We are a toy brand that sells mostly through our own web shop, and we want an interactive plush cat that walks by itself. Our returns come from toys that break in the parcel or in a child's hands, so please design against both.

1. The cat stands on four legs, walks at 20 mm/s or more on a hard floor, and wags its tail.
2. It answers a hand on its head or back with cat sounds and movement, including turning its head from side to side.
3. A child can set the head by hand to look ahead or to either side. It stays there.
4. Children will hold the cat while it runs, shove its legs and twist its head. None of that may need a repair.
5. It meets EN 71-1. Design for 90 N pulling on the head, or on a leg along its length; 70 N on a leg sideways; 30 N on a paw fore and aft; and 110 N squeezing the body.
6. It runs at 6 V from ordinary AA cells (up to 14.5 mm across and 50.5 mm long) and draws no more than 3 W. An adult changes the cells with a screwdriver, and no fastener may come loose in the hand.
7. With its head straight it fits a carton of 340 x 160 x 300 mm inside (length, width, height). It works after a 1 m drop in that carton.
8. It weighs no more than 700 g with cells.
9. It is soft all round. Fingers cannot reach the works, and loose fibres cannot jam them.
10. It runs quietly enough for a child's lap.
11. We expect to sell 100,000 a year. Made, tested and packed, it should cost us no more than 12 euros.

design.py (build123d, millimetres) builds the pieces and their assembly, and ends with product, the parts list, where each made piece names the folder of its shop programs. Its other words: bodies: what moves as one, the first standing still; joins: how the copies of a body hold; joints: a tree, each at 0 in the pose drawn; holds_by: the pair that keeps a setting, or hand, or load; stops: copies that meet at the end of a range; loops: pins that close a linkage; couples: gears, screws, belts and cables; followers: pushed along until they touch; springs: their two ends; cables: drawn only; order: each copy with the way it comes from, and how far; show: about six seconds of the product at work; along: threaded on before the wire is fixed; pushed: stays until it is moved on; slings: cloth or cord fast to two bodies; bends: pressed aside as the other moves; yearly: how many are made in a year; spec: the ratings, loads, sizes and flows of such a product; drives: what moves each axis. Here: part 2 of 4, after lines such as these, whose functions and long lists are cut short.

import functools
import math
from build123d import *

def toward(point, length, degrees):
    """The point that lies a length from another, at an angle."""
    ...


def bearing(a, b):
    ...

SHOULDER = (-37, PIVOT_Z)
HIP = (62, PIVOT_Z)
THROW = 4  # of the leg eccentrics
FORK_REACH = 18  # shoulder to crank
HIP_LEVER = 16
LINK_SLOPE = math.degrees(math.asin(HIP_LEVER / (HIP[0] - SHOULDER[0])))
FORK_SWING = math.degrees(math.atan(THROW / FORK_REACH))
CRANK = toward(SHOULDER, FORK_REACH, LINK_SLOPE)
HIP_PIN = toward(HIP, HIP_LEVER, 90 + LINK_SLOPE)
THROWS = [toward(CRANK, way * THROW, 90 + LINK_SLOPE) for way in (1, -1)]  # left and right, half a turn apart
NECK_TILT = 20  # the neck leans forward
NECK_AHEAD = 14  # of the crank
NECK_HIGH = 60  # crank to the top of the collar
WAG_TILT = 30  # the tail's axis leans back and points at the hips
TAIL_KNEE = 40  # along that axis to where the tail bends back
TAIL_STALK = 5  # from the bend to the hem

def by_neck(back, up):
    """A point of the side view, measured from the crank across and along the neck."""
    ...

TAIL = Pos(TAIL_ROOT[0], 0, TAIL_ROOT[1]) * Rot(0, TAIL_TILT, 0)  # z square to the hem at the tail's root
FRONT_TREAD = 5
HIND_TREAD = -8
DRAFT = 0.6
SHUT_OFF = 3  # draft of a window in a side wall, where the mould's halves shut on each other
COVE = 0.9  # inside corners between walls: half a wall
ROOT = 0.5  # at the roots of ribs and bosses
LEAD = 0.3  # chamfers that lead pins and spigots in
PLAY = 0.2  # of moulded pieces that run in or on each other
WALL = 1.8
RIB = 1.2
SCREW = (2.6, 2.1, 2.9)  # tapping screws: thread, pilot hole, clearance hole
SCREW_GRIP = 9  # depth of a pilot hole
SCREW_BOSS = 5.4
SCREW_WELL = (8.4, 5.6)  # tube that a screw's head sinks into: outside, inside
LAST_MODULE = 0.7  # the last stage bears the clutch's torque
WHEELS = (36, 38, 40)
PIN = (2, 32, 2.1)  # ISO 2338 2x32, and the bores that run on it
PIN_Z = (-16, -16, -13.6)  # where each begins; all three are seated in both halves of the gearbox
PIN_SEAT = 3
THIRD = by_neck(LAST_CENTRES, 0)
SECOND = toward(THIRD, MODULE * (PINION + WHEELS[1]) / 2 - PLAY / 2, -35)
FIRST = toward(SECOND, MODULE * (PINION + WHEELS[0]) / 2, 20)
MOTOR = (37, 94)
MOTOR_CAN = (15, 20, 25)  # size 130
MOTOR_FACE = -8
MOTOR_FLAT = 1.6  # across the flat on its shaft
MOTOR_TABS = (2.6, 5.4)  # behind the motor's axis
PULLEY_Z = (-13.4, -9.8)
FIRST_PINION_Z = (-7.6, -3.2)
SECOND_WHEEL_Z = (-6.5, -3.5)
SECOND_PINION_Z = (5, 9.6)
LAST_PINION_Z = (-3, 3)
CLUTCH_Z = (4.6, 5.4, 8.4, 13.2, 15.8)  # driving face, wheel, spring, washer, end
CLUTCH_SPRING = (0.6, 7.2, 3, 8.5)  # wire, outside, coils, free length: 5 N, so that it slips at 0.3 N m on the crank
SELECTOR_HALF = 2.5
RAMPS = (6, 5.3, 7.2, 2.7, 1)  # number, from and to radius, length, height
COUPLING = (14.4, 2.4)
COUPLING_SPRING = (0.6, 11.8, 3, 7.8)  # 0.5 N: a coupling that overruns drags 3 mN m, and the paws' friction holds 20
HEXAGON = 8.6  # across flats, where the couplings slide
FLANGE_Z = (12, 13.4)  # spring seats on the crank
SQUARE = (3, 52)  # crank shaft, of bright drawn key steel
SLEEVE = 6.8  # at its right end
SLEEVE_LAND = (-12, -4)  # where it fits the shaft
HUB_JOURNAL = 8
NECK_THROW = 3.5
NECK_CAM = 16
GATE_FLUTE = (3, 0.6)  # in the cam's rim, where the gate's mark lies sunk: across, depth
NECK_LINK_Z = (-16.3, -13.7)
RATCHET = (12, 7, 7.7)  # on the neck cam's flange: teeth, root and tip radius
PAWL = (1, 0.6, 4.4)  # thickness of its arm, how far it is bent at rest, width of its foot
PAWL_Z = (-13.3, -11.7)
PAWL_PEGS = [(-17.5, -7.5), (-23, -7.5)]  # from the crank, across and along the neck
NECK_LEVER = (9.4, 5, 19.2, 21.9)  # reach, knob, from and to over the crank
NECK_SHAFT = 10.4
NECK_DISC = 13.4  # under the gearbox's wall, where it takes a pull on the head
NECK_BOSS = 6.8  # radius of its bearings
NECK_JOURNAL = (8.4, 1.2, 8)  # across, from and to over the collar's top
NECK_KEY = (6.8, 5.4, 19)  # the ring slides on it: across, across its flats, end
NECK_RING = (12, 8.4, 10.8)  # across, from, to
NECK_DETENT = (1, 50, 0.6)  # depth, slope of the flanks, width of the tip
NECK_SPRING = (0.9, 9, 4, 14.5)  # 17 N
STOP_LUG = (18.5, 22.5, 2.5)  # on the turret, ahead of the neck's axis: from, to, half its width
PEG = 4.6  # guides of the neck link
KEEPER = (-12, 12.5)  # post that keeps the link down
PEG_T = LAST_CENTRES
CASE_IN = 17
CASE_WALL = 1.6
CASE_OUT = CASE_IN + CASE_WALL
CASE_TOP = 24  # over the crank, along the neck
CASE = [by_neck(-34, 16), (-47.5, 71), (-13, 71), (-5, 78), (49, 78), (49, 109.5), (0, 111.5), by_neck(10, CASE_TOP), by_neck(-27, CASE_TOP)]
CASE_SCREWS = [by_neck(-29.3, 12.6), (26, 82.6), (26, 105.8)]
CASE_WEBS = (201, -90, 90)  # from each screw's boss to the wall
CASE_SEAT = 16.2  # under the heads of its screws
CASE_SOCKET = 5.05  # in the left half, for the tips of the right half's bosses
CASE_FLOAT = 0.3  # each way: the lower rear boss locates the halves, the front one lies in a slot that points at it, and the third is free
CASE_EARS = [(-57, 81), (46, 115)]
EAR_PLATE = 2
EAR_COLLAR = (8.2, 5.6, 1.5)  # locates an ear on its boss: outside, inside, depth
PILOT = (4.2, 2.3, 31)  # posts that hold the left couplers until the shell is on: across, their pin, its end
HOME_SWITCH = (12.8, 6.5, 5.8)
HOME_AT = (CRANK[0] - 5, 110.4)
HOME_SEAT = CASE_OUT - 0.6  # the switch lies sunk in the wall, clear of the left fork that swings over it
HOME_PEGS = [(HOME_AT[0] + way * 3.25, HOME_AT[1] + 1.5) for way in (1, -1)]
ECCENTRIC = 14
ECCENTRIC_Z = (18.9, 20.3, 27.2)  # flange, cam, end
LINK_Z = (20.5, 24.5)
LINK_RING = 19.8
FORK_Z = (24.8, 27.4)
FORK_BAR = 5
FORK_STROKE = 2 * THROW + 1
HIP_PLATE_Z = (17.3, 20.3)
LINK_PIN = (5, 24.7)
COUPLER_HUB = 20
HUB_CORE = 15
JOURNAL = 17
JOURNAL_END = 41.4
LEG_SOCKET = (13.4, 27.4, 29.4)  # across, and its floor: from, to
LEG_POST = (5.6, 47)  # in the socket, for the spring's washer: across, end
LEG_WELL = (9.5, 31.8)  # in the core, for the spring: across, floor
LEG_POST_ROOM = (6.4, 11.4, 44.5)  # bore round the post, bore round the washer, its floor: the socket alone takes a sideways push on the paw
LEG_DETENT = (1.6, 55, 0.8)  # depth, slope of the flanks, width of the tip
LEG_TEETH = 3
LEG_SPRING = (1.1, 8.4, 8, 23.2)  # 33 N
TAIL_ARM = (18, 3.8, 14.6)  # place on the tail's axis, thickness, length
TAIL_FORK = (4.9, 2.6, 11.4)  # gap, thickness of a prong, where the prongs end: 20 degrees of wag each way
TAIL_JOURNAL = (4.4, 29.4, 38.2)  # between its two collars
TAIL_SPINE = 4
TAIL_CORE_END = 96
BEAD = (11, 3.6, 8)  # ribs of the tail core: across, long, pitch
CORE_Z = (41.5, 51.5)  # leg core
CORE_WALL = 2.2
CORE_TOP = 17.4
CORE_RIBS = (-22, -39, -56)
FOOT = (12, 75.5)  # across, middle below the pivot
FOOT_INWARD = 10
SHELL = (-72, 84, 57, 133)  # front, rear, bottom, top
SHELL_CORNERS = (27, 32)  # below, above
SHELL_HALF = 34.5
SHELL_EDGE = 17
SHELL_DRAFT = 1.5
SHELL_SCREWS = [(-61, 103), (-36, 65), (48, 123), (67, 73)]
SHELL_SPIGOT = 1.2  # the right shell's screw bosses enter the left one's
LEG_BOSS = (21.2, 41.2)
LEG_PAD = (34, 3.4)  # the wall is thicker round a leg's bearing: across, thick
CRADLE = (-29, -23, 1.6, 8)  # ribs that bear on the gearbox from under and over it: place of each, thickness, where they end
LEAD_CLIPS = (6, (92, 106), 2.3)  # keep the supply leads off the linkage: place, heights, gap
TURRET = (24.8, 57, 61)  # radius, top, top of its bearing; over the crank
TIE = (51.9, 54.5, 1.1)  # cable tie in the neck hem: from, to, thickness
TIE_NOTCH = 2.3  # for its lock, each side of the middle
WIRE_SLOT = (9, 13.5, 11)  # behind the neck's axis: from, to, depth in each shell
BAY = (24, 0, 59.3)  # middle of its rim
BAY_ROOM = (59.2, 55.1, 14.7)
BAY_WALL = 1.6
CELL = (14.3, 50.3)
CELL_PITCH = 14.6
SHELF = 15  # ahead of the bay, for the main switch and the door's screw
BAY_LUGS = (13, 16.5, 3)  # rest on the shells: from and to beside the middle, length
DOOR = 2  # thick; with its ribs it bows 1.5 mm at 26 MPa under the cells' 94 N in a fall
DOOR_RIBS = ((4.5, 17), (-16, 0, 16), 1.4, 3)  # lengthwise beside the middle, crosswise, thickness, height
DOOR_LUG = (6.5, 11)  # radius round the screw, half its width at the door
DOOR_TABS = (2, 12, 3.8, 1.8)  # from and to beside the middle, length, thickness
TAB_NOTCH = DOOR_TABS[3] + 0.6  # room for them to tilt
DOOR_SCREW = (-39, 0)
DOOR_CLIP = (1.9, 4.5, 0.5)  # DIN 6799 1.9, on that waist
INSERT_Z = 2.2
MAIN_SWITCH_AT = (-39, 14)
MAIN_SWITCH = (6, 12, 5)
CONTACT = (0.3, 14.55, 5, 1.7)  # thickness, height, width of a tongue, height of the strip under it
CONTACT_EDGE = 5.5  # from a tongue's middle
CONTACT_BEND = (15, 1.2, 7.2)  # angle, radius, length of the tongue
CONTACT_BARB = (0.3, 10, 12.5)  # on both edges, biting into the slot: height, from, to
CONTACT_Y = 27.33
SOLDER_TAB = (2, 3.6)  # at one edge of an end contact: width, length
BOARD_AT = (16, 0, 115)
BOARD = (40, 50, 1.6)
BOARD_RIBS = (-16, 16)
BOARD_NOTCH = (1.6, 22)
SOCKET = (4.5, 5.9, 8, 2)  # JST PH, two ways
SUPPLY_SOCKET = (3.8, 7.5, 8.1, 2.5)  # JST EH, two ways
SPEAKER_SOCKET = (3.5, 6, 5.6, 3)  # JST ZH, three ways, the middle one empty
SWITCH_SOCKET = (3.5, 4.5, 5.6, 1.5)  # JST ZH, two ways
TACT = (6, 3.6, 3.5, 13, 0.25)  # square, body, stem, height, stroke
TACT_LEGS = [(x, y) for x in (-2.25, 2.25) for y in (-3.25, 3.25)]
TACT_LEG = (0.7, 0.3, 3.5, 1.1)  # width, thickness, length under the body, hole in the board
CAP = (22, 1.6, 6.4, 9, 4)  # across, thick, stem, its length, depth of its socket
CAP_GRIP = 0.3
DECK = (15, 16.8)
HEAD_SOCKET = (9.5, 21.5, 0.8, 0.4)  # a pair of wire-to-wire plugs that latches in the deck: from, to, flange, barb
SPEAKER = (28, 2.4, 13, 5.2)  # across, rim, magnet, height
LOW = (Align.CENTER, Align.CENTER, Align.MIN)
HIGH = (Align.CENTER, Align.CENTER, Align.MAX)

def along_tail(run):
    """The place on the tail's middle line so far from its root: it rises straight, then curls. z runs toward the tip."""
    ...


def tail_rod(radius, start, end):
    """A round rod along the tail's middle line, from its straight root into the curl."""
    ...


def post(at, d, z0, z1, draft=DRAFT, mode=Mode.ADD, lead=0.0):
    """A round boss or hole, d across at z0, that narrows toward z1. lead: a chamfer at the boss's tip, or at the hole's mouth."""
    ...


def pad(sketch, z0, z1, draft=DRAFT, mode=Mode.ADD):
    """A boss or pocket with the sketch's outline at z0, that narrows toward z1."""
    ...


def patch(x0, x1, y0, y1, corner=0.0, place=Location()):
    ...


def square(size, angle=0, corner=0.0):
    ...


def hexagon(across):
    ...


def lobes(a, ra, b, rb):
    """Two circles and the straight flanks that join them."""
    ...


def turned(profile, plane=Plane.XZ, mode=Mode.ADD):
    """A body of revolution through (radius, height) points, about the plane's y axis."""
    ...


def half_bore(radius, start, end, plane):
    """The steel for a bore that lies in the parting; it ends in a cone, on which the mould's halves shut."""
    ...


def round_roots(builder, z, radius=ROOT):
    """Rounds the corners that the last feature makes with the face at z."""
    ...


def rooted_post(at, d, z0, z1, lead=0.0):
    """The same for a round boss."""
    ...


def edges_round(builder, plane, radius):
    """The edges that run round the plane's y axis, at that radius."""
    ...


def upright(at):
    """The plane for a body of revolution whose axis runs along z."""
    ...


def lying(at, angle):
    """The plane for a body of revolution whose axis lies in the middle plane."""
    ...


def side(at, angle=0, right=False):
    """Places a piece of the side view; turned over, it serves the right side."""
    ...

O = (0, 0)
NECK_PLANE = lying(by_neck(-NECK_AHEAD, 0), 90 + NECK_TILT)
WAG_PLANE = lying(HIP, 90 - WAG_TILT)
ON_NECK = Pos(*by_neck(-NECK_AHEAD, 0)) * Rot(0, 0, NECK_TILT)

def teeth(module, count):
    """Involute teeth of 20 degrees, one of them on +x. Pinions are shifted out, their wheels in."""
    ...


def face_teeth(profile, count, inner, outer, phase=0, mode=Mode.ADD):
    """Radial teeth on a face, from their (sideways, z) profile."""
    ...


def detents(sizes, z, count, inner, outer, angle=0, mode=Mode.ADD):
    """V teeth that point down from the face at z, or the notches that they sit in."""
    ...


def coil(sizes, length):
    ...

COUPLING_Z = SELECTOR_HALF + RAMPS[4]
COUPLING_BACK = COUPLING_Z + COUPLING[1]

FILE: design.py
def make_clutch_spring():
    return coil(CLUTCH_SPRING, CLUTCH_Z[3] - CLUTCH_Z[2])


def make_coupling_spring():
    return coil(COUPLING_SPRING, FLANGE_Z[0] - COUPLING_BACK)


def make_leg_spring():
    return coil(LEG_SPRING, LEG_POST[1] - LEG_WELL[1])


def make_neck_spring():
    return coil(NECK_SPRING, NECK_KEY[2] - NECK_RING[2])


def ramps(z, up, lead):
    """One-way teeth on the face at z: their steep sides lead in the sense given."""
    count, inner, outer, length, height = RAMPS
    face_teeth([(0, z), (0, z + up * height), (-0.3 * lead, z + up * height), (-length * lead, z)], count, inner, outer - 0.7)


def sleeve_at(z):
    """The crank sleeve's diameter."""
    return SLEEVE - 2 * (z + ECCENTRIC_Z[0]) * math.tan(math.radians(DRAFT))


def square_bore(land, z0, z1):
    """The hole for the crank shaft: straight along its land, and opening toward both ends."""
    pad(square(SQUARE[0] + 0.05), *land, 0, Mode.SUBTRACT)
    for start, end in zip(land, (z0, z1)):
        if start != end:
            pad(square(SQUARE[0] + 0.05 + 2 * abs(end - start) * math.tan(math.radians(DRAFT))), end, start, mode=Mode.SUBTRACT)


def make_selector_gear():
    """Runs free on the crank. Forward its left ramps take the legs along, backward its right ones take the neck."""
    with BuildPart() as part:
        pad(teeth(LAST_MODULE, WHEELS[2]), -SELECTOR_HALF, SELECTOR_HALF, 0)
        for up in (1, -1):
            turned([(r, up * z) for r, z in ((RAMPS[2], SELECTOR_HALF), (7.5, 1), (11, 1), (11.3, SELECTOR_HALF))], mode=Mode.SUBTRACT)
            ramps(up * SELECTOR_HALF, up, up)
        post(O, sleeve_at(-SELECTOR_HALF) + PLAY, -SELECTOR_HALF, SELECTOR_HALF, mode=Mode.SUBTRACT)
    return part.part


def make_coupling():
    with BuildPart() as part:
        post(O, COUPLING[0], COUPLING_Z, COUPLING_BACK, 0)
        ramps(COUPLING_Z, -1, -1)
        pad(hexagon(HEXAGON + PLAY), COUPLING_Z, COUPLING_BACK, 0, Mode.SUBTRACT)
    return part.part


def coupling_seat():
    """The hexagon that a coupling slides on, and the flange for its spring."""
    pad(hexagon(HEXAGON + 0.1), FLANGE_Z[0], SELECTOR_HALF + 0.1)
    post(O, COUPLING[0] - 0.8, *FLANGE_Z, 0)


def make_drive_hub():
    with BuildPart() as part:
        coupling_seat()
        post(O, HUB_JOURNAL, FLANGE_Z[1], ECCENTRIC_Z[0], lead=LEAD)
        square_bore((FLANGE_Z[0], ECCENTRIC_Z[0]), SELECTOR_HALF, ECCENTRIC_Z[0])
    return part.part


SLEEVE_END = PLAY - ECCENTRIC_Z[0]
SLEEVE_NOTCH = (2, 0.5)  # in that end, where the gate's mark lies sunk: width, depth


def make_crank_sleeve():
    with BuildPart() as part:
        post(O, sleeve_at(SLEEVE_END), SLEEVE_END, SELECTOR_HALF + 0.1, lead=LEAD)
        square_bore(SLEEVE_LAND, SLEEVE_END, SELECTOR_HALF + 0.1)
        wide, deep = SLEEVE_NOTCH
        pad(patch(-wide / 2, wide / 2, 0, SLEEVE), SLEEVE_END, SLEEVE_END + deep, 0, Mode.SUBTRACT)
    return part.part


NECK_CAM_ANGLE = LINK_SLOPE - NECK_TILT - 90  # its throw points along the neck while its hexagon lies as the crank's
CAM_GATE = toward(toward(O, NECK_THROW, NECK_CAM_ANGLE), NECK_CAM / 2 - GATE_FLUTE[1], -90)


PAWL_RADIUS = RATCHET[1] + PAWL[0] / 2 - PAWL[1]
PAWL_ANGLE = bearing(O, PAWL_PEGS[0]) - math.degrees(math.acos(PAWL_RADIUS / math.dist(O, PAWL_PEGS[0])))  # where its tip lies on the ratchet


def make_pawl():
    """Keeps the overrunning coupling from dragging the neck cam round while the kitten walks. Drawn like the neck link."""
    thick, _, foot = PAWL
    tip = toward(O, PAWL_RADIUS, PAWL_ANGLE)
    with BuildSketch() as outline:
        add(lobes(PAWL_PEGS[0], foot / 2, PAWL_PEGS[1], foot / 2))
        add(patch(0, math.dist(PAWL_PEGS[0], tip), -thick / 2, thick / 2, place=Pos(*PAWL_PEGS[0]) * Rot(0, 0, bearing(PAWL_PEGS[0], tip))))
        with Locations(*PAWL_PEGS):
            Circle(PIN[0] / 2 + 0.01, mode=Mode.SUBTRACT)
    with BuildPart() as part:
        pad(outline.sketch, *PAWL_Z, 0)
    return part.part


def make_neck_cam():
    count, root, tip = RATCHET
    first = LINK_SLOPE - NECK_TILT - PAWL_ANGLE + 2
    with BuildSketch() as ratchet:
        Polygon(*[toward(O, r, first + 360 * k / count) for k in range(count) for r in (root, tip)], align=None)
    with BuildPart() as part:
        coupling_seat()
        pad(ratchet.sketch, *FLANGE_Z, 0)
        post(toward(O, NECK_THROW, NECK_CAM_ANGLE), NECK_CAM, FLANGE_Z[1], CASE_IN - 0.2, lead=LEAD)
        post(toward(O, NECK_THROW + 4.1, NECK_CAM_ANGLE), 4.4, CASE_IN - 0.2, FLANGE_Z[1] + 1.2, 0, Mode.SUBTRACT)
        post(toward(CAM_GATE, GATE_FLUTE[0] / 2, -90), GATE_FLUTE[0], CASE_IN, FLANGE_Z[1], mode=Mode.SUBTRACT)
        post(O, sleeve_at(-CASE_IN) + PLAY, CASE_IN, SELECTOR_HALF, mode=Mode.SUBTRACT)
    return part.part


def make_crank_shaft():
    with BuildPart() as part:
        with BuildSketch():
            RectangleRounded(SQUARE[0], SQUARE[0], 0.3)
        extrude(amount=SQUARE[1] / 2, both=True)
    return part.part


def make_gear_pin():
    with BuildPart() as pin:
        Cylinder(PIN[0] / 2, PIN[1], align=LOW)
        chamfer(pin.edges().filter_by(GeomType.CIRCLE), LEAD)
    return pin.part


def make_motor():
    thick, wide, long = MOTOR_CAN
    with BuildPart() as motor:
        with BuildSketch(Plane.XY.offset(MOTOR_FACE)):
            Circle(wide / 2)
            Rectangle(thick, wide, mode=Mode.INTERSECT)
        extrude(amount=long)
        post(O, 6, MOTOR_FACE, MOTOR_FACE - 1.6, 0)
        post(O, 10, MOTOR_FACE + long, MOTOR_FACE + long + 2, 0)
        for x in MOTOR_TABS:
            pad(patch(x - 0.75, x + 0.75, 7, 11.8), MOTOR_FACE + long - 3, MOTOR_FACE + long - 2.6, 0)
        post(O, PIN[2], MOTOR_FACE - 1.6, MOTOR_FACE + long, 0, Mode.SUBTRACT)
    return motor.part


def make_motor_shaft():
    with BuildPart() as shaft:
        post(O, PIN[0], MOTOR_FACE - 9.5, MOTOR_FACE + MOTOR_CAN[2] - 0.1, 0)
        chamfer(shaft.edges().filter_by(GeomType.CIRCLE), LEAD)
        pad(patch(MOTOR_FLAT - PIN[0] / 2, PIN[0], -PIN[0], PIN[0]), PULLEY_Z[1], MOTOR_FACE - 9.5, 0, Mode.SUBTRACT)
    return shaft.part


# ---------------------------------------------------------------- neck
def make_neck_link():
    """x runs across the neck and y along it, from the crank. The cam runs in its window, the neck's lever between its teeth."""
    _, knob, low, high = NECK_LEVER
    gap, frame = knob / 2 + PLAY / 2, NECK_CAM / 2 + 3
    with BuildSketch() as outline:
        SlotOverall(2 * (frame + NECK_THROW), 2 * frame, rotation=90)
        SlotCenterToCenter(2 * (PEG_T + NECK_THROW), PEG + 4.8)
        Polygon((-NECK_AHEAD - gap - 3, high), (-NECK_AHEAD - gap - 3, low - 3), (-frame + 1, 3), (-3, frame + 2), (-NECK_AHEAD + gap + 3, low - 1), (-NECK_AHEAD + gap + 3, high), align=None)
        add(patch(-NECK_AHEAD - gap, -NECK_AHEAD + gap, low - 0.6, high), mode=Mode.SUBTRACT)
        SlotCenterToCenter(2 * (NECK_THROW + PLAY), NECK_CAM + PLAY, rotation=90, mode=Mode.SUBTRACT)
        with Locations((PEG_T, 0), (-PEG_T, 0)):
            SlotCenterToCenter(2 * (NECK_THROW + PLAY), PEG + PLAY, mode=Mode.SUBTRACT)
    with BuildPart() as part:
        pad(outline.sketch, *NECK_LINK_Z, 0)
        for way in (1, -1):
            pad(patch(-NECK_AHEAD + way * gap, -NECK_AHEAD + way * (gap + 3), low - 0.6, high), NECK_LINK_Z[1], -7.2)
    return part.part


def neck_shaft_at(height):
    """The neck shaft's diameter so far over the crank."""
    return NECK_SHAFT - 2 * (height - NECK_LEVER[3]) * math.tan(math.radians(DRAFT))


def neck_key(play=0.0):
    across, flats, _ = NECK_KEY
    with BuildSketch() as outline:
        Circle((across + play) / 2)
        Rectangle(2 * across, flats + play, mode=Mode.INTERSECT)
    return outline.sketch


def make_neck_shaft():
    """In the neck's frame."""
    reach, knob, low, high = NECK_LEVER
    journal, shoulder, step = NECK_JOURNAL
    with BuildSketch() as lever:
        Circle(NECK_DISC / 2)
        add(patch(-1.7, 1.7, 0, reach))
        with Locations((0, reach)):
            Circle(knob / 2)
    with BuildPart() as part:
        pad(lever.sketch, low - NECK_HIGH, high - NECK_HIGH, 0)
        post(O, NECK_SHAFT, high - NECK_HIGH, shoulder)
        post(O, journal, shoulder, step, lead=LEAD)
        pad(neck_key(), step, NECK_KEY[2])
        chamfer(part.edges().group_by(Axis.Z)[-1], LEAD)
        post(O, 5.2, low - NECK_HIGH, shoulder - 4, mode=Mode.SUBTRACT)
        post(O, 3, shoulder - 4, step - 1, mode=Mode.SUBTRACT)
        post(O, SCREW[1], NECK_KEY[2], step - 1, 0, Mode.SUBTRACT, LEAD)
    return part.part


def make_detent_ring():
    """In the neck's frame; its two teeth lie fore and aft."""
    across, low, high = NECK_RING
    with BuildPart() as ring:
        post(O, across, low + PLAY / 2, high, 0)
        detents(NECK_DETENT, low, 2, NECK_JOURNAL[0] / 2 + PLAY / 2, across / 2 - PLAY / 2)
        pad(neck_key(PLAY / 2), low, high, 0, Mode.SUBTRACT)
    return ring.part


# ---------------------------------------------------------------- gearbox
@functools.cache
def case_outline(inset):
    with BuildSketch() as outline:
        Polygon(*CASE, align=None)
        fillet(outline.vertices(), 4)
        if inset:
            offset(amount=-inset)
    return outline.sketch


def case_body(up):
    """The outside of the left (1) or right (-1) half."""
    with BuildPart() as body:
        pad(case_outline(0), 0, up * CASE_OUT)
        fillet(body.edges().group_by(Axis.Z)[-(up > 0)], CASE_WALL + COVE)
        turned([(0, CASE_TOP - 1), (NECK_BOSS, CASE_TOP - 1), (NECK_BOSS, CASE_TOP + 4), (0, CASE_TOP + 4.2)], NECK_PLANE)
        split(bisect_by=Plane.XY, keep=Keep.TOP if up > 0 else Keep.BOTTOM)
    return body.part


def home_recess(margin):
    """The outline of the home switch with a margin round it, open toward its leads."""
    long, high, _ = HOME_SWITCH
    return patch(-long / 2 - margin, long / 2 + margin, -high / 2 - margin, high + margin, ROOT, Pos(*HOME_AT))


def case_wells(up):
    """What the cavity's steel forms in a half: wells for the screws' heads, cores in the long bosses, and the home switch's recess."""
    with BuildPart() as wells:
        for at in CASE_SCREWS:
            post(at, SCREW_WELL[1], CASE_OUT, CASE_SEAT, 0) if up > 0 else post(at, 3, -CASE_OUT, 5)
        if up < 0:
            post(by_neck(-PEG_T, 0), 2, -CASE_OUT, NECK_LINK_Z[1] - 1, 0)
        else:
            pad(home_recess(PLAY), CASE_OUT, HOME_SEAT)
    return wells.part


def case_windows(up):
    """What the core's steel forms in a half's side wall: the neck shaft's bearing, and on the left the notch for the motor's leads."""
    with BuildPart() as windows:
        half_bore(neck_shaft_at(CASE_TOP) / 2 + 0.1, CASE_TOP - 3, CASE_TOP + 5, NECK_PLANE)
        if up > 0:
            pad(patch(MOTOR[0] + MOTOR_TABS[0] - 1.4, MOTOR[0] + MOTOR_TABS[1] + 1.4, 107, 112), 0, 5, SHUT_OFF)
    return windows.part


def motor_rib(angle, inner, outer, z0, z1):
    pad(patch(inner, outer, -0.7, 0.7, place=Pos(*MOTOR) * Rot(0, 0, angle)), z0, z1)


def case_half(up, pin_bosses, crank_bore):
    floor = up * CASE_IN
    with BuildPart() as half:
        add(case_body(up))
        pad(case_outline(CASE_WALL), 0, floor, mode=Mode.SUBTRACT)
        round_roots(half, floor, COVE)
        for at, start, (d, end) in zip((FIRST, SECOND, THIRD), PIN_Z, pin_bosses):
            tip, bore = start + PIN[1] * (up > 0), PIN[0] + 0.04
            seat_at = tip - up * PIN_SEAT
            rooted_post(at, d, floor, end)
            if abs(tip) > CASE_IN:
                post(at, d, up * CASE_OUT, tip + up * (PLAY + RIB))
                post(at, bore, end, tip + up * PLAY, 0, Mode.SUBTRACT, LEAD)
            else:
                post(at, bore + 2 * abs(seat_at - end) * math.tan(math.radians(DRAFT)), end, seat_at, mode=Mode.SUBTRACT)
                post(at, bore, seat_at, tip + up * PLAY, 0, Mode.SUBTRACT)
        if up > 0:
            post(CRANK, 11.5, floor, FLANGE_Z[1] + 0.1)
        post(CRANK, crank_bore, up * FLANGE_Z[1], up * CASE_OUT, DRAFT * (up > 0), Mode.SUBTRACT, LEAD)
    return half.part


def make_gearbox_left():
    with BuildSketch() as backing:
        add(home_recess(CASE_WALL))
        add(case_outline(CASE_WALL / 2), mode=Mode.INTERSECT)
    with BuildPart() as half:
        add(case_half(1, [(PEG, FIRST_PINION_Z[1] + PLAY), (4.2, SECOND_PINION_Z[1] + PLAY), (SCREW_BOSS, CLUTCH_Z[4] + PLAY)], HUB_JOURNAL + PLAY))
        for at in CASE_SCREWS:
            post(at, SCREW_WELL[0], CASE_IN, CASE_SEAT - 2.6)
        slotted, locating, free = CASE_SCREWS
        for d, z0, z1 in ((CASE_SOCKET, CASE_SEAT - 2.6, CASE_SEAT - 1.6), (SCREW[2], CASE_SEAT - 2, CASE_SEAT)):
            post(locating, d, z0, z1, 0, Mode.SUBTRACT)
            ends = [toward(slotted, way * CASE_FLOAT, bearing(slotted, locating)) for way in (1, -1)]
            pad(lobes(ends[0], d / 2, ends[1], d / 2), z0, z1, 0, Mode.SUBTRACT)
        post(free, CASE_SOCKET + 2 * CASE_FLOAT, CASE_SEAT - 2.6, CASE_SEAT - 1.6, 0, Mode.SUBTRACT)
        post(free, SCREW[2], CASE_SEAT - 2, CASE_SEAT, 0, Mode.SUBTRACT)
        pad(backing.sketch, CASE_IN, HOME_SEAT - CASE_WALL, 0)
        add(case_wells(1), mode=Mode.SUBTRACT)
        for angle, inner, outer in ((0, MOTOR_CAN[0] / 2, 10.8), (180, MOTOR_CAN[0] / 2, 11), (90, MOTOR_CAN[1] / 2, 14.8), (270, MOTOR_CAN[1] / 2, 14.8)):
            motor_rib(angle, inner, outer, CASE_IN, 2)
        post(MOTOR, 10.1, CASE_IN, CASE_OUT, 0, Mode.SUBTRACT)
        add(case_windows(1), mode=Mode.SUBTRACT)
        pad(patch(-PEG_T - 1.6, -PEG_T + 0.4, -4.8, 4.8, place=Pos(*CRANK) * Rot(0, 0, NECK_TILT)), CASE_IN, NECK_LINK_Z[1] + 0.3)
        rooted_post(by_neck(*KEEPER), 3.2, CASE_IN, NECK_LINK_Z[1] + 0.3)
        rooted_post(by_neck(PAWL_PEGS[0][0] - 2.5, PAWL_PEGS[0][1] - 0.5), 3.2, CASE_IN, PAWL_Z[1] + PLAY)
        for at in HOME_PEGS:
            post(at, 1.94, CASE_IN, CASE_OUT + 3, 0, lead=LEAD)
        pad(patch(CASE[4][0] - CASE_WALL / 2, HIP[0], HIP[1] - WALL / 2, HIP[1] + WALL / 2), 0, HIP_PLATE_Z[0] - 1)
        for at, foot in ((SHOULDER, CASE_OUT), (HIP, 0)):
            post(at, PILOT[0], foot, LEG_SOCKET[1] - PLAY)
            post(at, PILOT[1], LEG_SOCKET[1] - PLAY, PILOT[2], lead=2 * LEAD)
    return half.part


def make_gearbox_right():
    with BuildPart() as half:
        add(case_half(-1, [(4.4, PULLEY_Z[0] - PLAY), (4.2, SECOND_WHEEL_Z[0] - PLAY), (PEG, LAST_PINION_Z[0] - PLAY)], SLEEVE + PLAY))
        rooted_post(by_neck(-PEG_T, 0), PEG, -CASE_IN, NECK_LINK_Z[1], LEAD)
        post(by_neck(*KEEPER), 3, -CASE_IN, NECK_LINK_Z[0] - 0.1, 0)
        for y in (3.5, -3.5):
            for x in (PEG_T, -PEG_T):
                pad(patch(x - 5, x + 5, y - 0.6, y + 0.6, place=Pos(*CRANK) * Rot(0, 0, NECK_TILT)), -CASE_IN, NECK_LINK_Z[0] - 0.1, 0)
        for at, angle in zip(CASE_SCREWS, CASE_WEBS):
            pad(patch(0, 3.8, -2.1, 2.1, place=Pos(*at) * Rot(0, 0, angle)), -CASE_IN, 0)
            rooted_post(at, SCREW_BOSS + 0.2, -CASE_IN, CASE_SEAT - 1.6, LEAD)
            post(at, SCREW[1] + 0.1, CASE_SEAT, CASE_SEAT - 9.5, mode=Mode.SUBTRACT)
        add([case_wells(-1), case_windows(-1)], mode=Mode.SUBTRACT)
        for angle, seat_at, inner, outer in ((0, 5, MOTOR_CAN[0] / 2, 10.8), (90, 7, MOTOR_CAN[1] / 2, 14.8), (270, 7, MOTOR_CAN[1] / 2, 14.8)):
            motor_rib(angle, seat_at, outer, -CASE_IN, MOTOR_FACE)
            motor_rib(angle, inner, outer, MOTOR_FACE - 1, MOTOR_FACE + 3)
        rooted_post(MOTOR, 5.6, -CASE_IN, PULLEY_Z[0] - 2 * PLAY)
        post(MOTOR, 3, PULLEY_Z[0], -CASE_OUT, 0, Mode.SUBTRACT)
        for at in PAWL_PEGS:
            rooted_post(by_neck(*at), 3.4, -CASE_IN, PAWL_Z[0])
            post(by_neck(*at), PIN[0], PAWL_Z[0], PAWL_Z[1], 0, lead=LEAD)
        outside, inside, depth = EAR_COLLAR
        for at, way in zip(CASE_EARS, (20, 255)):
            with BuildSketch() as ear:
                add(lobes(at, outside / 2 + 0.1, toward(at, 8, way), outside / 2 + 0.3))
                add(case_outline(CASE_WALL / 2), mode=Mode.SUBTRACT)
            pad(ear.sketch, 0, -EAR_PLATE, 0)
            post(at, outside, -EAR_PLATE, -EAR_PLATE - depth, 0)
            post(at, inside, -EAR_PLATE - depth, -EAR_PLATE, 0, Mode.SUBTRACT, LEAD)
            post(at, SCREW[2], 0, -EAR_PLATE, 0, Mode.SUBTRACT)
    return half.part


LEVER_FACE = THROWS[0][1] + LINK_RING / 2 + 0.1 - HOME_AT[1]
LEVER_HINGE = (1.4 - HOME_SWITCH[0] / 2, 0.7 - HOME_SWITCH[1] / 2)
LEVER_Z = (HOME_SEAT + 2.1, HOME_SEAT + 5.1)


def make_home_switch():
    long, high, thick = HOME_SWITCH
    with BuildSketch() as fittings:
        add(patch(-2.5, -1, LEVER_FACE + 0.5, -high / 2))
        for x in (-5, 0, 5):
            add(patch(x - 0.4, x + 0.4, high / 2, high / 2 + 3))
    with BuildPart() as switch:
        pad(patch(-long / 2, long / 2, -high / 2, high / 2, 0.5), HOME_SEAT, HOME_SEAT + thick, 0)
        pad(fittings.sketch, *LEVER_Z, 0)
        pad(patch(LEVER_HINGE[0] - 0.6, LEVER_HINGE[0] + 0.6, -high / 2, LEVER_HINGE[1] + 0.1), LEVER_Z[0] - 0.05, LEVER_Z[1] + 0.05, 0, Mode.SUBTRACT)
        for x, y in HOME_PEGS:
            post((x - HOME_AT[0], y - HOME_AT[1]), 2, HOME_SEAT, HOME_SEAT + thick, 0, Mode.SUBTRACT)
    return switch.part


def make_home_lever():
    x, y = LEVER_HINGE
    with BuildSketch() as profile:
        add(patch(x - 0.2, x + 0.2, LEVER_FACE, y))
        add(patch(x - 0.2, HOME_SWITCH[0] / 2 + 1, LEVER_FACE, LEVER_FACE + 0.4))
    with BuildPart() as lever:
        pad(profile.sketch, *LEVER_Z, 0)
    return lever.part


# ---------------------------------------------------------------- leg linkage
def make_eccentric():
    """Its throw lies along +y. The blind sockets of the two shut the shaft in, and the link on each flange keeps them on."""
    flange, cam, end = ECCENTRIC_Z
    with BuildPart() as pocket:
        post((0, THROW), ECCENTRIC - 2 * WALL, end, cam + 0.4)
        post(O, 8, cam, end, mode=Mode.SUBTRACT)
    with BuildPart() as part:
        post((0, THROW), ECCENTRIC + 3, flange, cam, 0)
        post((0, THROW), ECCENTRIC, cam, end, lead=LEAD)
        add(pocket.part, mode=Mode.SUBTRACT)
        pad(square(SQUARE[0] - 0.06), flange, SQUARE[1] / 2 + PLAY, 0, Mode.SUBTRACT)
    return part.part


LINK_LENGTH = math.dist(THROWS[0], HIP_PIN)


def make_side_link():
    eye = (LINK_LENGTH, 0)
    with BuildPart() as part:
        for z in LINK_Z:
            pad(lobes(O, 4, eye, 3.2), sum(LINK_Z) / 2, z, 0)
            post(O, LINK_RING, sum(LINK_Z) / 2, z, 0)
            post(eye, LINK_PIN[0] + 4.6, sum(LINK_Z) / 2, z, 0)
        post(O, ECCENTRIC + PLAY, *LINK_Z, 0, Mode.SUBTRACT)
        post(eye, LINK_PIN[0] + PLAY, *LINK_Z, 0, Mode.SUBTRACT)
    return part.part


HUB_END = SHELL_HALF - LEG_PAD[1] - PLAY


def coupler_hub(z, hand, tread):
    """From a coupler's plate outward: hub, journal, the socket that the leg core turns in, and the post for its spring's washer."""
    socket, under, floor = LEG_SOCKET
    post(O, COUPLER_HUB, z, HUB_END, 1)
    post(O, JOURNAL, HUB_END, JOURNAL_END, lead=LEAD)
    post(O, socket, JOURNAL_END, floor, mode=Mode.SUBTRACT, lead=LEAD)
    detents(LEG_DETENT, JOURNAL_END, LEG_TEETH, socket / 2 - 1, JOURNAL / 2, hand * (90 + tread), Mode.SUBTRACT)
    post(O, LEG_POST[0], floor, LEG_POST[1], lead=LEAD)
    post(O, SCREW[2], under, LEG_POST[1] - SCREW_GRIP, mode=Mode.SUBTRACT)
    post(O, SCREW[1] + 0.1, LEG_POST[1], LEG_POST[1] - SCREW_GRIP, mode=Mode.SUBTRACT, lead=LEAD)


def fork_slot(hand, wide):
    """The eccentric's slot in the left (1) or right shoulder coupler, or the fork round it."""
    angle = hand * (LINK_SLOPE + FORK_SWING)
    with BuildSketch() as slot:
        with Locations(toward(O, FORK_REACH, angle)):
            SlotCenterToCenter(FORK_STROKE, wide, rotation=angle)
    return slot.sketch


def shoulder_coupler(hand):
    """Drawn with its leg upright; the eccentric runs in the slot. The left one is 1."""
    wide = ECCENTRIC + 2 * FORK_BAR
    with BuildSketch() as plate:
        add(lobes(O, COUPLER_HUB / 2 + 0.3, toward(O, FORK_REACH - FORK_STROKE / 2, hand * (LINK_SLOPE + FORK_SWING)), wide / 2 - 0.1))
        add(fork_slot(hand, wide))
        Circle(HUB_CORE / 2, mode=Mode.SUBTRACT)
        add(fork_slot(hand, ECCENTRIC + 2 * WALL))
        add(fork_slot(hand, ECCENTRIC + PLAY / 2), mode=Mode.SUBTRACT)
    with BuildPart() as part:
        pad(plate.sketch, *FORK_Z, 0)
        coupler_hub(FORK_Z[1], hand, FRONT_TREAD)
    return part.part


def make_shoulder_coupler_left():
    return shoulder_coupler(1)


def make_shoulder_coupler_right():
    return shoulder_coupler(-1)


def hip_coupler(hand):
    """The left one (1) has a fork that wags the tail."""
    pin = toward(O, HIP_LEVER, hand * (90 + LINK_SLOPE))
    reach, (gap, prong, end), to_tail = TAIL_ARM[0], TAIL_FORK, Rot(0, 0, 90 - WAG_TILT)
    with BuildPart() as part:
        pad(lobes(O, COUPLER_HUB / 2 + 0.3, pin, LINK_PIN[0] / 2 + 2), *HIP_PLATE_Z, 1)
        if hand > 0:
            pad(patch(0, reach + 3.4, -gap / 2 - prong - 0.4, gap / 2 + prong + 0.4, 1, to_tail), *HIP_PLATE_Z)
            for way in (1, -1):
                pad(patch(reach - 3, reach + 3, way * gap / 2, way * (gap / 2 + prong), 0.5, to_tail), HIP_PLATE_Z[0], end)
        coupler_hub(HIP_PLATE_Z[1], hand, HIND_TREAD)
        post(O, HUB_CORE, HIP_PLATE_Z[0], LEG_SOCKET[1], 1, Mode.SUBTRACT)
        post(pin, LINK_PIN[0], HIP_PLATE_Z[1], LINK_PIN[1], lead=LEAD)
        post(pin, SCREW[1], HIP_PLATE_Z[0], LINK_PIN[1], 0, Mode.SUBTRACT)
    return part.part


def make_hip_coupler_left():
    return hip_coupler(1)


def make_hip_coupler_right():
    return hip_coupler(-1)


def foot_outline(inset=0.0):
    with BuildSketch() as outline:
        with Locations((0, -FOOT[1])):
            Circle(FOOT[0] / 2 - inset)
    return outline.sketch


def shank_outline(inset=0.0):
    return lobes(O, CORE_TOP / 2 - inset, (0, -FOOT[1]), FOOT[0] / 2 - inset)


def make_leg_core():
    """One ribbed core serves all four legs."""
    (back, front), (well, floor), spigot = CORE_Z, LEG_WELL, LEG_SOCKET[0] - PLAY
    with BuildSketch() as pockets:
        add(shank_outline(CORE_WALL))
        add(patch(-CORE_TOP, CORE_TOP, CORE_TOP, -well / 2 - 3), mode=Mode.SUBTRACT)
        add(patch(-CORE_WALL / 2, CORE_WALL / 2, 0, CORE_RIBS[-1]), mode=Mode.SUBTRACT)
        for y in CORE_RIBS:
            add(patch(-CORE_TOP, CORE_TOP, y - 0.7, y + 0.7), mode=Mode.SUBTRACT)
        fillet(pockets.vertices().filter_by(lambda v: v.Y > CORE_RIBS[-1] - 1), 0.6)
    with BuildPart() as part:
        pad(shank_outline(), back, front)
        pad(pockets.sketch, front, back + CORE_WALL, mode=Mode.SUBTRACT)
        post(O, spigot, back, floor - 2, lead=LEAD)
        detents(LEG_DETENT, JOURNAL_END, LEG_TEETH, spigot / 2 - 1, JOURNAL / 2 - LEAD, 90)
        post(O, well, front, floor, mode=Mode.SUBTRACT)
        post(O, LEG_POST_ROOM[1], front, LEG_POST_ROOM[2], mode=Mode.SUBTRACT, lead=LEAD)
        post(O, LEG_POST_ROOM[0], floor - 2, floor, 0, Mode.SUBTRACT, LEAD)
        post((0, -FOOT[1]), FOOT[0] - 0.4, back, back - FOOT_INWARD)
        post((0, -FOOT[1]), FOOT[0] - 2 * WALL, back - FOOT_INWARD, back, mode=Mode.SUBTRACT)
    return part.part


def make_tail_core():
    """Drawn in the side view, about the hips' axis."""
    reach, arm, long = TAIL_ARM
    journal, low, high = TAIL_JOURNAL
    r = journal / 2
    in_tail = side(HIP).inverse() * TAIL
    bead = Solid.revolve(Face(Wire.make_polygon([(0, 0, -BEAD[1] / 2), (BEAD[0] / 2, 0, -0.5), (BEAD[0] / 2, 0, 0.5), (0, 0, BEAD[1] / 2)])), 360, Axis.Z)
    with BuildPart() as part:
        turned([(0, reach - 3.2), (r, reach - 3), (r, low - 1.6), (4, low - 1.5), (4, low), (r, low + 0.1), (r, high - 0.1), (4, high), (4, high + 1.4), (r, high + 1.5),
                (r, TAIL_KNEE + 1), (0, TAIL_KNEE + 1.2)], lying(O, 90 - WAG_TILT))
        post(toward(O, reach, 90 - WAG_TILT), arm + 0.3, 0, long, lead=2 * LEAD)
        add(tail_rod(TAIL_SPINE / 2, -TAIL_STALK - 0.3, TAIL_CORE_END).moved(in_tail))
        add([bead.moved(in_tail * along_tail(run)) for run in range(BEAD[2], TAIL_CORE_END + 1, BEAD[2])])
    return part.part

# ---------------------------------------------------------------- torso shells
def shell_body(up, inset=0.0):
    """The left (1) or right (-1) half with its neck turret: the outside, or the room a wall inside it."""
    x0, x1, z0, z1 = SHELL
    radius, top, _ = TURRET
    with BuildSketch() as profile:
        add(patch(x0 + inset, x1 - inset, z0 + inset, z1 - inset))
        for corners, corner in zip(profile.vertices().group_by(Axis.Y), SHELL_CORNERS):
            fillet([v for v in profile.vertices() if any((Vector(v) - Vector(c)).length < 1e-6 for c in corners)], corner - inset)
    with BuildPart() as body:
        pad(profile.sketch, 0, up * (SHELL_HALF - inset), SHELL_DRAFT)
        fillet(body.edges().group_by(Axis.Z)[-(up > 0)], SHELL_EDGE - inset)
        neck = [(0, 26), (radius - inset, 26), (radius - inset, top - 0.7 - inset), (0, top - inset)]
        if not inset:
            low, high, thick = TIE
            ridges = [(radius + rise, h) for h0 in (low - 1.3, high + 0.2) for rise, h in ((0, h0 - 0.1), (thick, h0), (thick, h0 + 1), (0, h0 + 1.1))]
            neck = [*neck[:2], *ridges, neck[2], (NECK_BOSS, top - 0.2), (NECK_BOSS, TURRET[2] - 0.1), (0, TURRET[2] + 0.1)]
            pad(patch(-STOP_LUG[1], -STOP_LUG[0], top - 1, NECK_HIGH, place=ON_NECK), 0, up * STOP_LUG[2], 0)
            turned([(0, 28), (4.2, 28), (4.2, TAIL_JOURNAL[2] - 0.25), (0, TAIL_JOURNAL[2] - 0.1)], WAG_PLANE)
            for at in (SHOULDER, HIP):
                post(at, LEG_BOSS[0] + 0.1, up * (SHELL_HALF - 3), up * LEG_BOSS[1])
        turned(neck, NECK_PLANE)
        split(bisect_by=Plane.XY, keep=Keep.TOP if up > 0 else Keep.BOTTOM)
        if inset:
            fillet(edges_round(body, NECK_PLANE, radius - inset).filter_by(GeomType.CIRCLE), COVE)
        else:
            fillet(edges_round(body, NECK_PLANE, radius).filter_by(GeomType.CIRCLE, reverse=True), COVE)
            for at in (SHOULDER, HIP):
                foot = edges_round(body, upright(at), LEG_BOSS[0] / 2)
                fillet(foot.filter_by(lambda edge: abs(edge.center().Z) < SHELL_HALF + 1), COVE)
    return body.part


def shell_wells(up):
    """What the cavity's steel forms in a shell: wells for the screws' heads on the left, cores in the bosses on the right."""
    with BuildPart() as wells:
        for at in SHELL_SCREWS:
            post(at, SCREW_WELL[1] + 0.6, SHELL_HALF + 1, SHELL_SPIGOT + WALL) if up > 0 else post(at, 3.6, -SHELL_HALF - 1, SHELL_SPIGOT - 9.5)
        for at in CASE_EARS if up < 0 else ():
            post(at, 3.4, -SHELL_HALF - 1, -EAR_PLATE - 9)
    return wells.part


def shell_windows(up):
    """What the core's steel forms in a shell's side wall: the bearings of neck and tail, the hole for the touch cap, the slot for the leads and the opening for the battery box."""
    lean = BAY_Y * math.tan(math.radians(SHUT_OFF))
    with BuildPart() as windows:
        half_bore(neck_shaft_at(TURRET[1]) / 2 + 0.12, TURRET[1] - 4, TURRET[2] + 1, NECK_PLANE)
        half_bore(TAIL_JOURNAL[0] / 2 + 0.1, 27, TAIL_KNEE, WAG_PLANE)
        half_bore(CAP[2] / 2 + 0.4, -4, 1, lying((BOARD_AT[0], SHELL[3]), 90))
        pad(patch(*WIRE_SLOT[:2], TURRET[1] - 4, TURRET[1] + 2, place=ON_NECK), 0, up * WIRE_SLOT[2], SHUT_OFF)
        pad(patch(BAY[0] - BAY_X - SHELF - lean, BAY[0] + BAY_X + lean, SHELL[2] - 5, BAY[2] + 9), 0, up * (BAY_Y + 0.1), SHUT_OFF)
    return windows.part


def shell_half(up):
    floor = up * (SHELL_HALF - 0.5)
    roof = BAY[2] + BAY_ROOM[2] + BAY_WALL
    with BuildPart() as ribs:
        for at in SHELL_SCREWS if up < 0 else ():
            post(at, SCREW_BOSS + 0.8, floor, 0)
        for at in CASE_EARS if up < 0 else ():
            post(at, SCREW_BOSS + 0.7, floor, -EAR_PLATE, lead=LEAD)
        under, over, thick, end = CRADLE
        lean = abs(floor) * math.tan(math.radians(DRAFT)) - 0.02
        pad(patch(under - thick / 2, under + thick / 2, SHELL[2], CASE[1][1] + lean), floor, up * end)
        pad(patch(over - thick / 2, over + thick / 2, CASE_TOP - lean, TURRET[1], place=Pos(*CRANK) * Rot(0, 0, NECK_TILT)), floor, up * end)
        for x in BOARD_RIBS:
            x += BOARD_AT[0]
            pad(patch(x - 0.7, x + 0.7, BOARD_AT[2] - 3, SHELL[3]), floor, up * (BOARD_NOTCH[1] - 3))
            pad(patch(x - 2, x + 2, BOARD_AT[2] - 0.05, BOARD_AT[2] + BOARD[2] + 0.05), up * (BOARD_NOTCH[1] - 3), up * (BOARD_NOTCH[1] + 0.15), 0, Mode.SUBTRACT)
    with BuildPart() as fittings:
        for at in SHELL_SCREWS if up > 0 else ():
            post(at, SCREW_WELL[0] + 0.7, floor, 0)
        for at, way in zip(CASE_EARS, (180, bearing(CASE_EARS[1], SHELL_SCREWS[2]))) if up < 0 else ():
            pad(patch(0, 30, -0.85, 0.85, place=Pos(*at) * Rot(0, 0, way)), floor, -EAR_PLATE - EAR_COLLAR[2] - 0.5)
        for at in (SHOULDER, HIP):
            post(at, LEG_PAD[0], floor, up * (SHELL_HALF - LEG_PAD[1]), 10)
        x, heights, gap = LEAD_CLIPS
        for y in heights if up < 0 else ():
            for way in (1, -1):
                pad(patch(x + way * gap / 2, x + way * (gap / 2 + 1.4), y - 1.5, y + 1.5), floor, floor + 5)
        for x in (BAY[0] - 10, BAY[0] + 10):
            pad(patch(x - 0.7, x + 0.7, roof, roof + 5), floor, up * 23)
    with BuildPart() as room:
        add(shell_body(up, WALL))
        wall, flanks = room.solid().shell(), Compound(ribs.part.shells())
        add(ribs.part, mode=Mode.SUBTRACT)
        roots = room.edges(Select.LAST).filter_by(lambda edge: all(skin.distance_to(edge @ 0.5) < 0.001 for skin in (wall, flanks)))
        fillet(roots.filter_by(lambda edge: abs((edge @ 0.5).Z) > PLAY), ROOT)
        add(fittings.part, mode=Mode.SUBTRACT)
    with BuildPart() as half:
        add(shell_body(up))
        add(room.part, mode=Mode.SUBTRACT)
        add(shell_wells(up), mode=Mode.SUBTRACT)
        for at in SHELL_SCREWS:
            if up > 0:
                post(at, SCREW_BOSS + 0.1, 0, SHELL_SPIGOT, 0, Mode.SUBTRACT)
                post(at, SCREW[2], 0, SHELL_SPIGOT + WALL, 0, Mode.SUBTRACT)
            else:
                post(at, SCREW_BOSS - 0.05, 0, SHELL_SPIGOT, 0, lead=LEAD)
                post(at, SCREW[1] + 0.1, SHELL_SPIGOT, SHELL_SPIGOT - 8, mode=Mode.SUBTRACT, lead=LEAD)
        for at in CASE_EARS if up < 0 else ():
            post(at, SCREW[1] + 0.1, -EAR_PLATE, -EAR_PLATE - 7.6, mode=Mode.SUBTRACT, lead=LEAD)
        for at in (SHOULDER, HIP):
            post(at, JOURNAL + PLAY, up * (HUB_END + PLAY), up * LEG_BOSS[1], mode=Mode.SUBTRACT, lead=2 * LEAD)
        add(shell_windows(up), mode=Mode.SUBTRACT)
        pad(patch(TURRET[0] - 3, TURRET[0] + 2, TIE[0] - 0.1, TIE[1] + 0.1, place=ON_NECK), 0, up * TIE_NOTCH, 0, Mode.SUBTRACT)
    return half.part


def make_torso_shell_left():
    return shell_half(1)


def make_torso_shell_right():
    return shell_half(-1)


def make_cable_tie():
    """Its lock lies on +x."""
    low, high, thick = TIE
    with BuildPart() as tie:
        with BuildSketch():
            Circle(TURRET[0] + thick + 0.1)
            Circle(TURRET[0], mode=Mode.SUBTRACT)
            add(patch(TURRET[0] - 2.5, TURRET[0] + 0.5, -2.1, 2.1))
        extrude(amount=high - low)
    return tie.part


# ---------------------------------------------------------------- battery box, drawn about the middle of its rim
CELL_X = [(k - 1.5) * CELL_PITCH for k in range(4)]
CELL_Z = BAY_ROOM[2] / 2
BAY_X, BAY_Y = BAY_ROOM[0] / 2 + BAY_WALL, BAY_ROOM[1] / 2 + BAY_WALL
TAB_X = [x + CONTACT_EDGE - SOLDER_TAB[0] / 2 for x in CELL_X[::3]]


def tab_notch():
    """In the bay's rear wall, for the door's tabs."""
    return patch(BAY_X - BAY_WALL - 1, BAY_X + 1, -DOOR_TABS[1] - PLAY, DOOR_TABS[1] + PLAY)


def make_battery_box():
    x, y, high = BAY_ROOM[0] / 2, BAY_ROOM[1] / 2, BAY_ROOM[2]
    lip = CONTACT_Y - CONTACT[0] - 0.1
    with BuildPart() as box:
        pad(patch(-BAY_X - SHELF, BAY_X, -BAY_Y, BAY_Y, 2), 0, high + BAY_WALL)
        pad(patch(-BAY_X - 2 * SHELF, -BAY_X, -2 * BAY_Y, 2 * BAY_Y), high + BAY_WALL, BAY_WALL, mode=Mode.SUBTRACT)
        fillet(box.faces().filter_by(Plane.XY).sort_by(Axis.Z)[1].edges().sort_by(Axis.X)[-1], COVE)
        fillet(box.edges().group_by(Axis.Z)[-1], BAY_WALL)
        pad(patch(-BAY_X - SHELF - BAY_LUGS[2], -x, -BAY_LUGS[1], BAY_LUGS[1], 1), 0, BAY_WALL, 0)
        for way in (1, -1):
            pad(patch(x, BAY_X + BAY_LUGS[2], way * BAY_LUGS[0], way * BAY_LUGS[1]), 0, 2 * BAY_WALL)
        pad(patch(DOOR_SCREW[0], -x, -0.7, 0.7), BAY_WALL, INSERT_Z + 7)
        pad(patch(-x, x, -y, y), 0, high, mode=Mode.SUBTRACT)
        fillet(box.edges(Select.LAST).group_by(Axis.Z)[-1].filter_by(Axis.Y), COVE)  # along the side walls the contacts stand on the roof
        for cusp in (-CELL_PITCH, 0, CELL_PITCH):
            pad(patch(cusp - 0.6, cusp + 0.6, -20, 20), high, high - 3, 0)
        for way, cusps in ((-1, (-2, 0, 2)), (1, (-2, -1, 1, 2))):
            for cusp in (k * CELL_PITCH for k in cusps):
                stem = CELL_PITCH / 2 - CONTACT_EDGE - 0.05
                pad(patch(max(cusp - stem, -x - 0.5), min(cusp + stem, x + 0.5), way * (lip - 0.5), way * (y + 0.5)), high, 0.5)
                pad(patch(max(cusp - stem - 1.2, -x - 0.5), min(cusp + stem + 1.2, x + 0.5), way * (lip - 1.3), way * lip), high, 2)
        for tab in TAB_X:
            pad(patch(tab - 1.3, tab + 1.3, lip - 0.7, CONTACT_Y + 0.02), high, high + BAY_WALL, 0, Mode.SUBTRACT)
        pad(tab_notch(), 0, TAB_NOTCH, 0, Mode.SUBTRACT)
        post(DOOR_SCREW, 8, BAY_WALL, INSERT_Z + 7.5)
        post(DOOR_SCREW, 3.5, INSERT_Z, INSERT_Z + 6, 0, Mode.SUBTRACT, LEAD)
        post(DOOR_SCREW, DOOR_CLIP[1] + 0.9, 0, INSERT_Z, 0, Mode.SUBTRACT)
        (sx, sy), (wide, long, _) = MAIN_SWITCH_AT, MAIN_SWITCH
        pad(patch(sx - wide / 2 - RIB, sx + wide / 2 + RIB, sy - long / 2 - RIB, sy + long / 2 + RIB), BAY_WALL, BAY_WALL + 3, 0)
        pad(patch(sx - wide / 2 - 0.08, sx + wide / 2 + 0.08, sy - long / 2 - 0.08, sy + long / 2 + 0.08), BAY_WALL, BAY_WALL + 3, 0, Mode.SUBTRACT)
        pad(patch(sx - 1.8, sx + 1.8, sy - 3.3, sy + 3.3), 0, BAY_WALL, 0, Mode.SUBTRACT)
    return box.part


def make_battery_door():
    """Its tabs hook over the shells; ribs outside carry the cells' weight to them and to the screw."""
    (near, far, long, thick), (lengthwise, crosswise, rib, high), (boss, root) = DOOR_TABS, DOOR_RIBS, DOOR_LUG
    with BuildSketch() as outline:
        add(patch(-BAY_X, BAY_X, -BAY_Y, BAY_Y, 2))
        add(lobes(DOOR_SCREW, boss, (-BAY_X, 0), root))
        fillet(outline.vertices().filter_by(lambda v: abs(v.X + BAY_X) < 0.01 and abs(v.Y) < BAY_Y / 2), 3)
    with BuildSketch() as ribs:
        for y, front in zip(lengthwise, (DOOR_SCREW[0] - 2, 1 - BAY_X)):
            for way in (1, -1):
                add(patch(front, BAY_X - 1, way * y - rib / 2, way * y + rib / 2))
        for x in crosswise:
            add(patch(x - rib / 2, x + rib / 2, -lengthwise[1], lengthwise[1]))
    with BuildPart() as door:
        pad(outline.sketch, 0, -DOOR, 0)
        pad(ribs.sketch, -DOOR, -DOOR - high, 0)
        for way in (1, -1):
            pad(patch(BAY_X - BAY_WALL, BAY_X + long, way * near, way * far, 0.5), 0, thick, 0)
        post(DOOR_SCREW, 2.7, -DOOR, 0, 0, Mode.SUBTRACT)
    return door.part


def contact(tongues, tab=False):
    """In its flat, x runs along the bay and y up from the door; the tongues are bent up toward the cells."""
    thick, high, wide, strip_high = CONTACT
    angle, radius, length = CONTACT_BEND
    with BuildSketch() as frame:
        add(patch(tongues[0] - CONTACT_EDGE, tongues[-1] + CONTACT_EDGE, 0, high))
        for x in tongues:
            add(patch(x - wide / 2 - 1, x + wide / 2 + 1, strip_high, high), mode=Mode.SUBTRACT)
            add(patch(x - wide / 2, x + wide / 2, strip_high, strip_high + 0.5))
        if tab:
            add(patch(CONTACT_EDGE - SOLDER_TAB[0], CONTACT_EDGE, high, high + SOLDER_TAB[1]))
        barb, low, top = CONTACT_BARB
        for edge, way in ((tongues[0] - CONTACT_EDGE, -1), (tongues[-1] + CONTACT_EDGE, 1)):
            Polygon(*[(edge, low), (edge + way * barb, low), (edge, top)][::way], align=None)
    with BuildPart() as part:
        extrude(frame.sketch, amount=thick)
        for x in tongues:
            root = Plane((x, strip_high + 0.5, thick / 2), x_dir=(1, 0, 0), z_dir=(0, 1, 0))
            bend = Axis((0, strip_high + 0.5, thick + radius), (1, 0, 0))
            section = Face.make_rect(wide, thick, root)
            revolve(section, bend, angle)
            extrude(section.rotate(bend, angle), amount=length)
    return part.part


def make_bridge_contact():
    return contact((-CELL_PITCH / 2, CELL_PITCH / 2))


def make_end_contact():
    """Its tab passes through the bay's roof, to the lead."""
    return contact((0,), tab=True)


def contact_place(x, way):
    """On the right (1) or left (-1) wall of the bay."""
    return Pos(*BAY) * Pos(x, way * CONTACT_Y, 0.1) * Rot(0, 0, 180 * (way < 0)) * Rot(90, 0, 0)


def make_cell():
    with BuildPart() as cell:
        Cylinder(CELL[0] / 2, CELL[1] - 1.2, align=LOW)
        chamfer(cell.edges().filter_by(GeomType.CIRCLE), 0.45)
        Cylinder(2.55, CELL[1], align=LOW)
    return cell.part


def make_main_switch():
    wide, long, high = MAIN_SWITCH
    with BuildPart() as switch:
        Box(wide, long, high, align=LOW)
        Box(3.1, 6.1, 2, align=LOW, mode=Mode.SUBTRACT)
        with Locations(*[(0, y, high) for y in (-3, 0, 3)]):
            Box(1.2, 0.5, 2.5, align=LOW)
    return switch.part


def make_switch_knob():
    with BuildPart() as knob:
        with Locations((0, 0, 1.95)):
            Box(3, 3, 6, align=HIGH)
    return knob.part


# ---------------------------------------------------------------- board and touch switches
def board_outline():
    with BuildSketch() as outline:
        Rectangle(*BOARD[:2])
        for x in BOARD_RIBS:
            for way in (1, -1):
                add(patch(x - BOARD_NOTCH[0] / 2, x + BOARD_NOTCH[0] / 2, way * BOARD_NOTCH[1], way * BOARD[1]), mode=Mode.SUBTRACT)
        fillet(outline.vertices(), 0.6)
    return outline.sketch


def make_board():
    with BuildPart() as board:
        extrude(board_outline(), amount=BOARD[2])
        for at in TACT_LEGS:
            post(at, TACT_LEG[3], 0, BOARD[2], 0, Mode.SUBTRACT)
    return board.part


def board_socket(sizes):
    """With its keyed plug in it."""
    wide, long, high, _ = sizes
    with BuildPart() as socket:
        Box(wide, long, high - 2, align=LOW)
        Box(wide - 1, long - 0.1, high, align=LOW)
    return socket.part


def make_socket():
    return board_socket(SOCKET)


def make_supply_socket():
    return board_socket(SUPPLY_SOCKET)


def make_speaker_socket():
    return board_socket(SPEAKER_SOCKET)


def make_switch_socket():
    return board_socket(SWITCH_SOCKET)


def make_head_socket():
    """With its keyed plug in it. It is pushed into the deck from below, until its barbs latch; in the head's frame."""
    (wide, long), (low, high, flange, barb), (under, top) = SOCKET[:2], HEAD_SOCKET, DECK
    flank = [(wide / 2, low), (wide / 2, under - 1), (wide / 2 + flange, under - 1), (wide / 2 + flange, under), (wide / 2, under), (wide / 2, top),
             (wide / 2 + PLAY / 2 + barb, top), (wide / 2, top + 2.5), (wide / 2 - 0.5, top + 2.5), (wide / 2 - 0.5, high)]
    with BuildPart() as socket:
        with BuildSketch(Plane.XZ):
            Polygon(*flank, *[(-x, z) for x, z in flank[::-1]], align=None)
        extrude(amount=long / 2, both=True)
    return socket.part


def make_touch_switch():
    size, body, stem, _, stroke = TACT
    with BuildPart() as switch:
        Box(size, size, body, align=LOW)
        post(O, stem + 0.1, body, body - 1.5 - stroke, 0, Mode.SUBTRACT)
        wide, thick, long, _ = TACT_LEG
        for x, y in TACT_LEGS:
            pad(patch(x - wide / 2, x + wide / 2, y - thick / 2, y + thick / 2), body / 2, -long, 0)
            pad(patch(x - wide / 2, x + wide / 2, math.copysign(size / 2, y), y), body / 2, body / 2 - thick, 0)
    return switch.part


def make_touch_plunger():
    _, body, stem, high, _ = TACT
    with BuildPart() as plunger:
        post(O, stem, body - 1.5, high, 0)
        chamfer(plunger.edges().sort_by(Axis.Z)[-1], LEAD)
    return plunger.part


def make_touch_cap():
    """z = 0 is the floor of its socket, on the tip of the switch's plunger."""
    across, thick, stem, long, depth = CAP
    under = long - depth
    with BuildPart() as cap:
        post(O, across, under, under + thick, 0)
        fillet(cap.edges().sort_by(Axis.Z)[-1], 1)
        post(O, stem, under, -depth)
        post(O, TACT[2] - CAP_GRIP, -depth, 0, 0, Mode.SUBTRACT)
        post(O, TACT[2], under + thick, 1.4, mode=Mode.SUBTRACT)
    return cap.part


# ---------------------------------------------------------------- head carrier and skull, in the head's frame
SPEAKER_TOP = DECK[1] + SPEAKER[1]
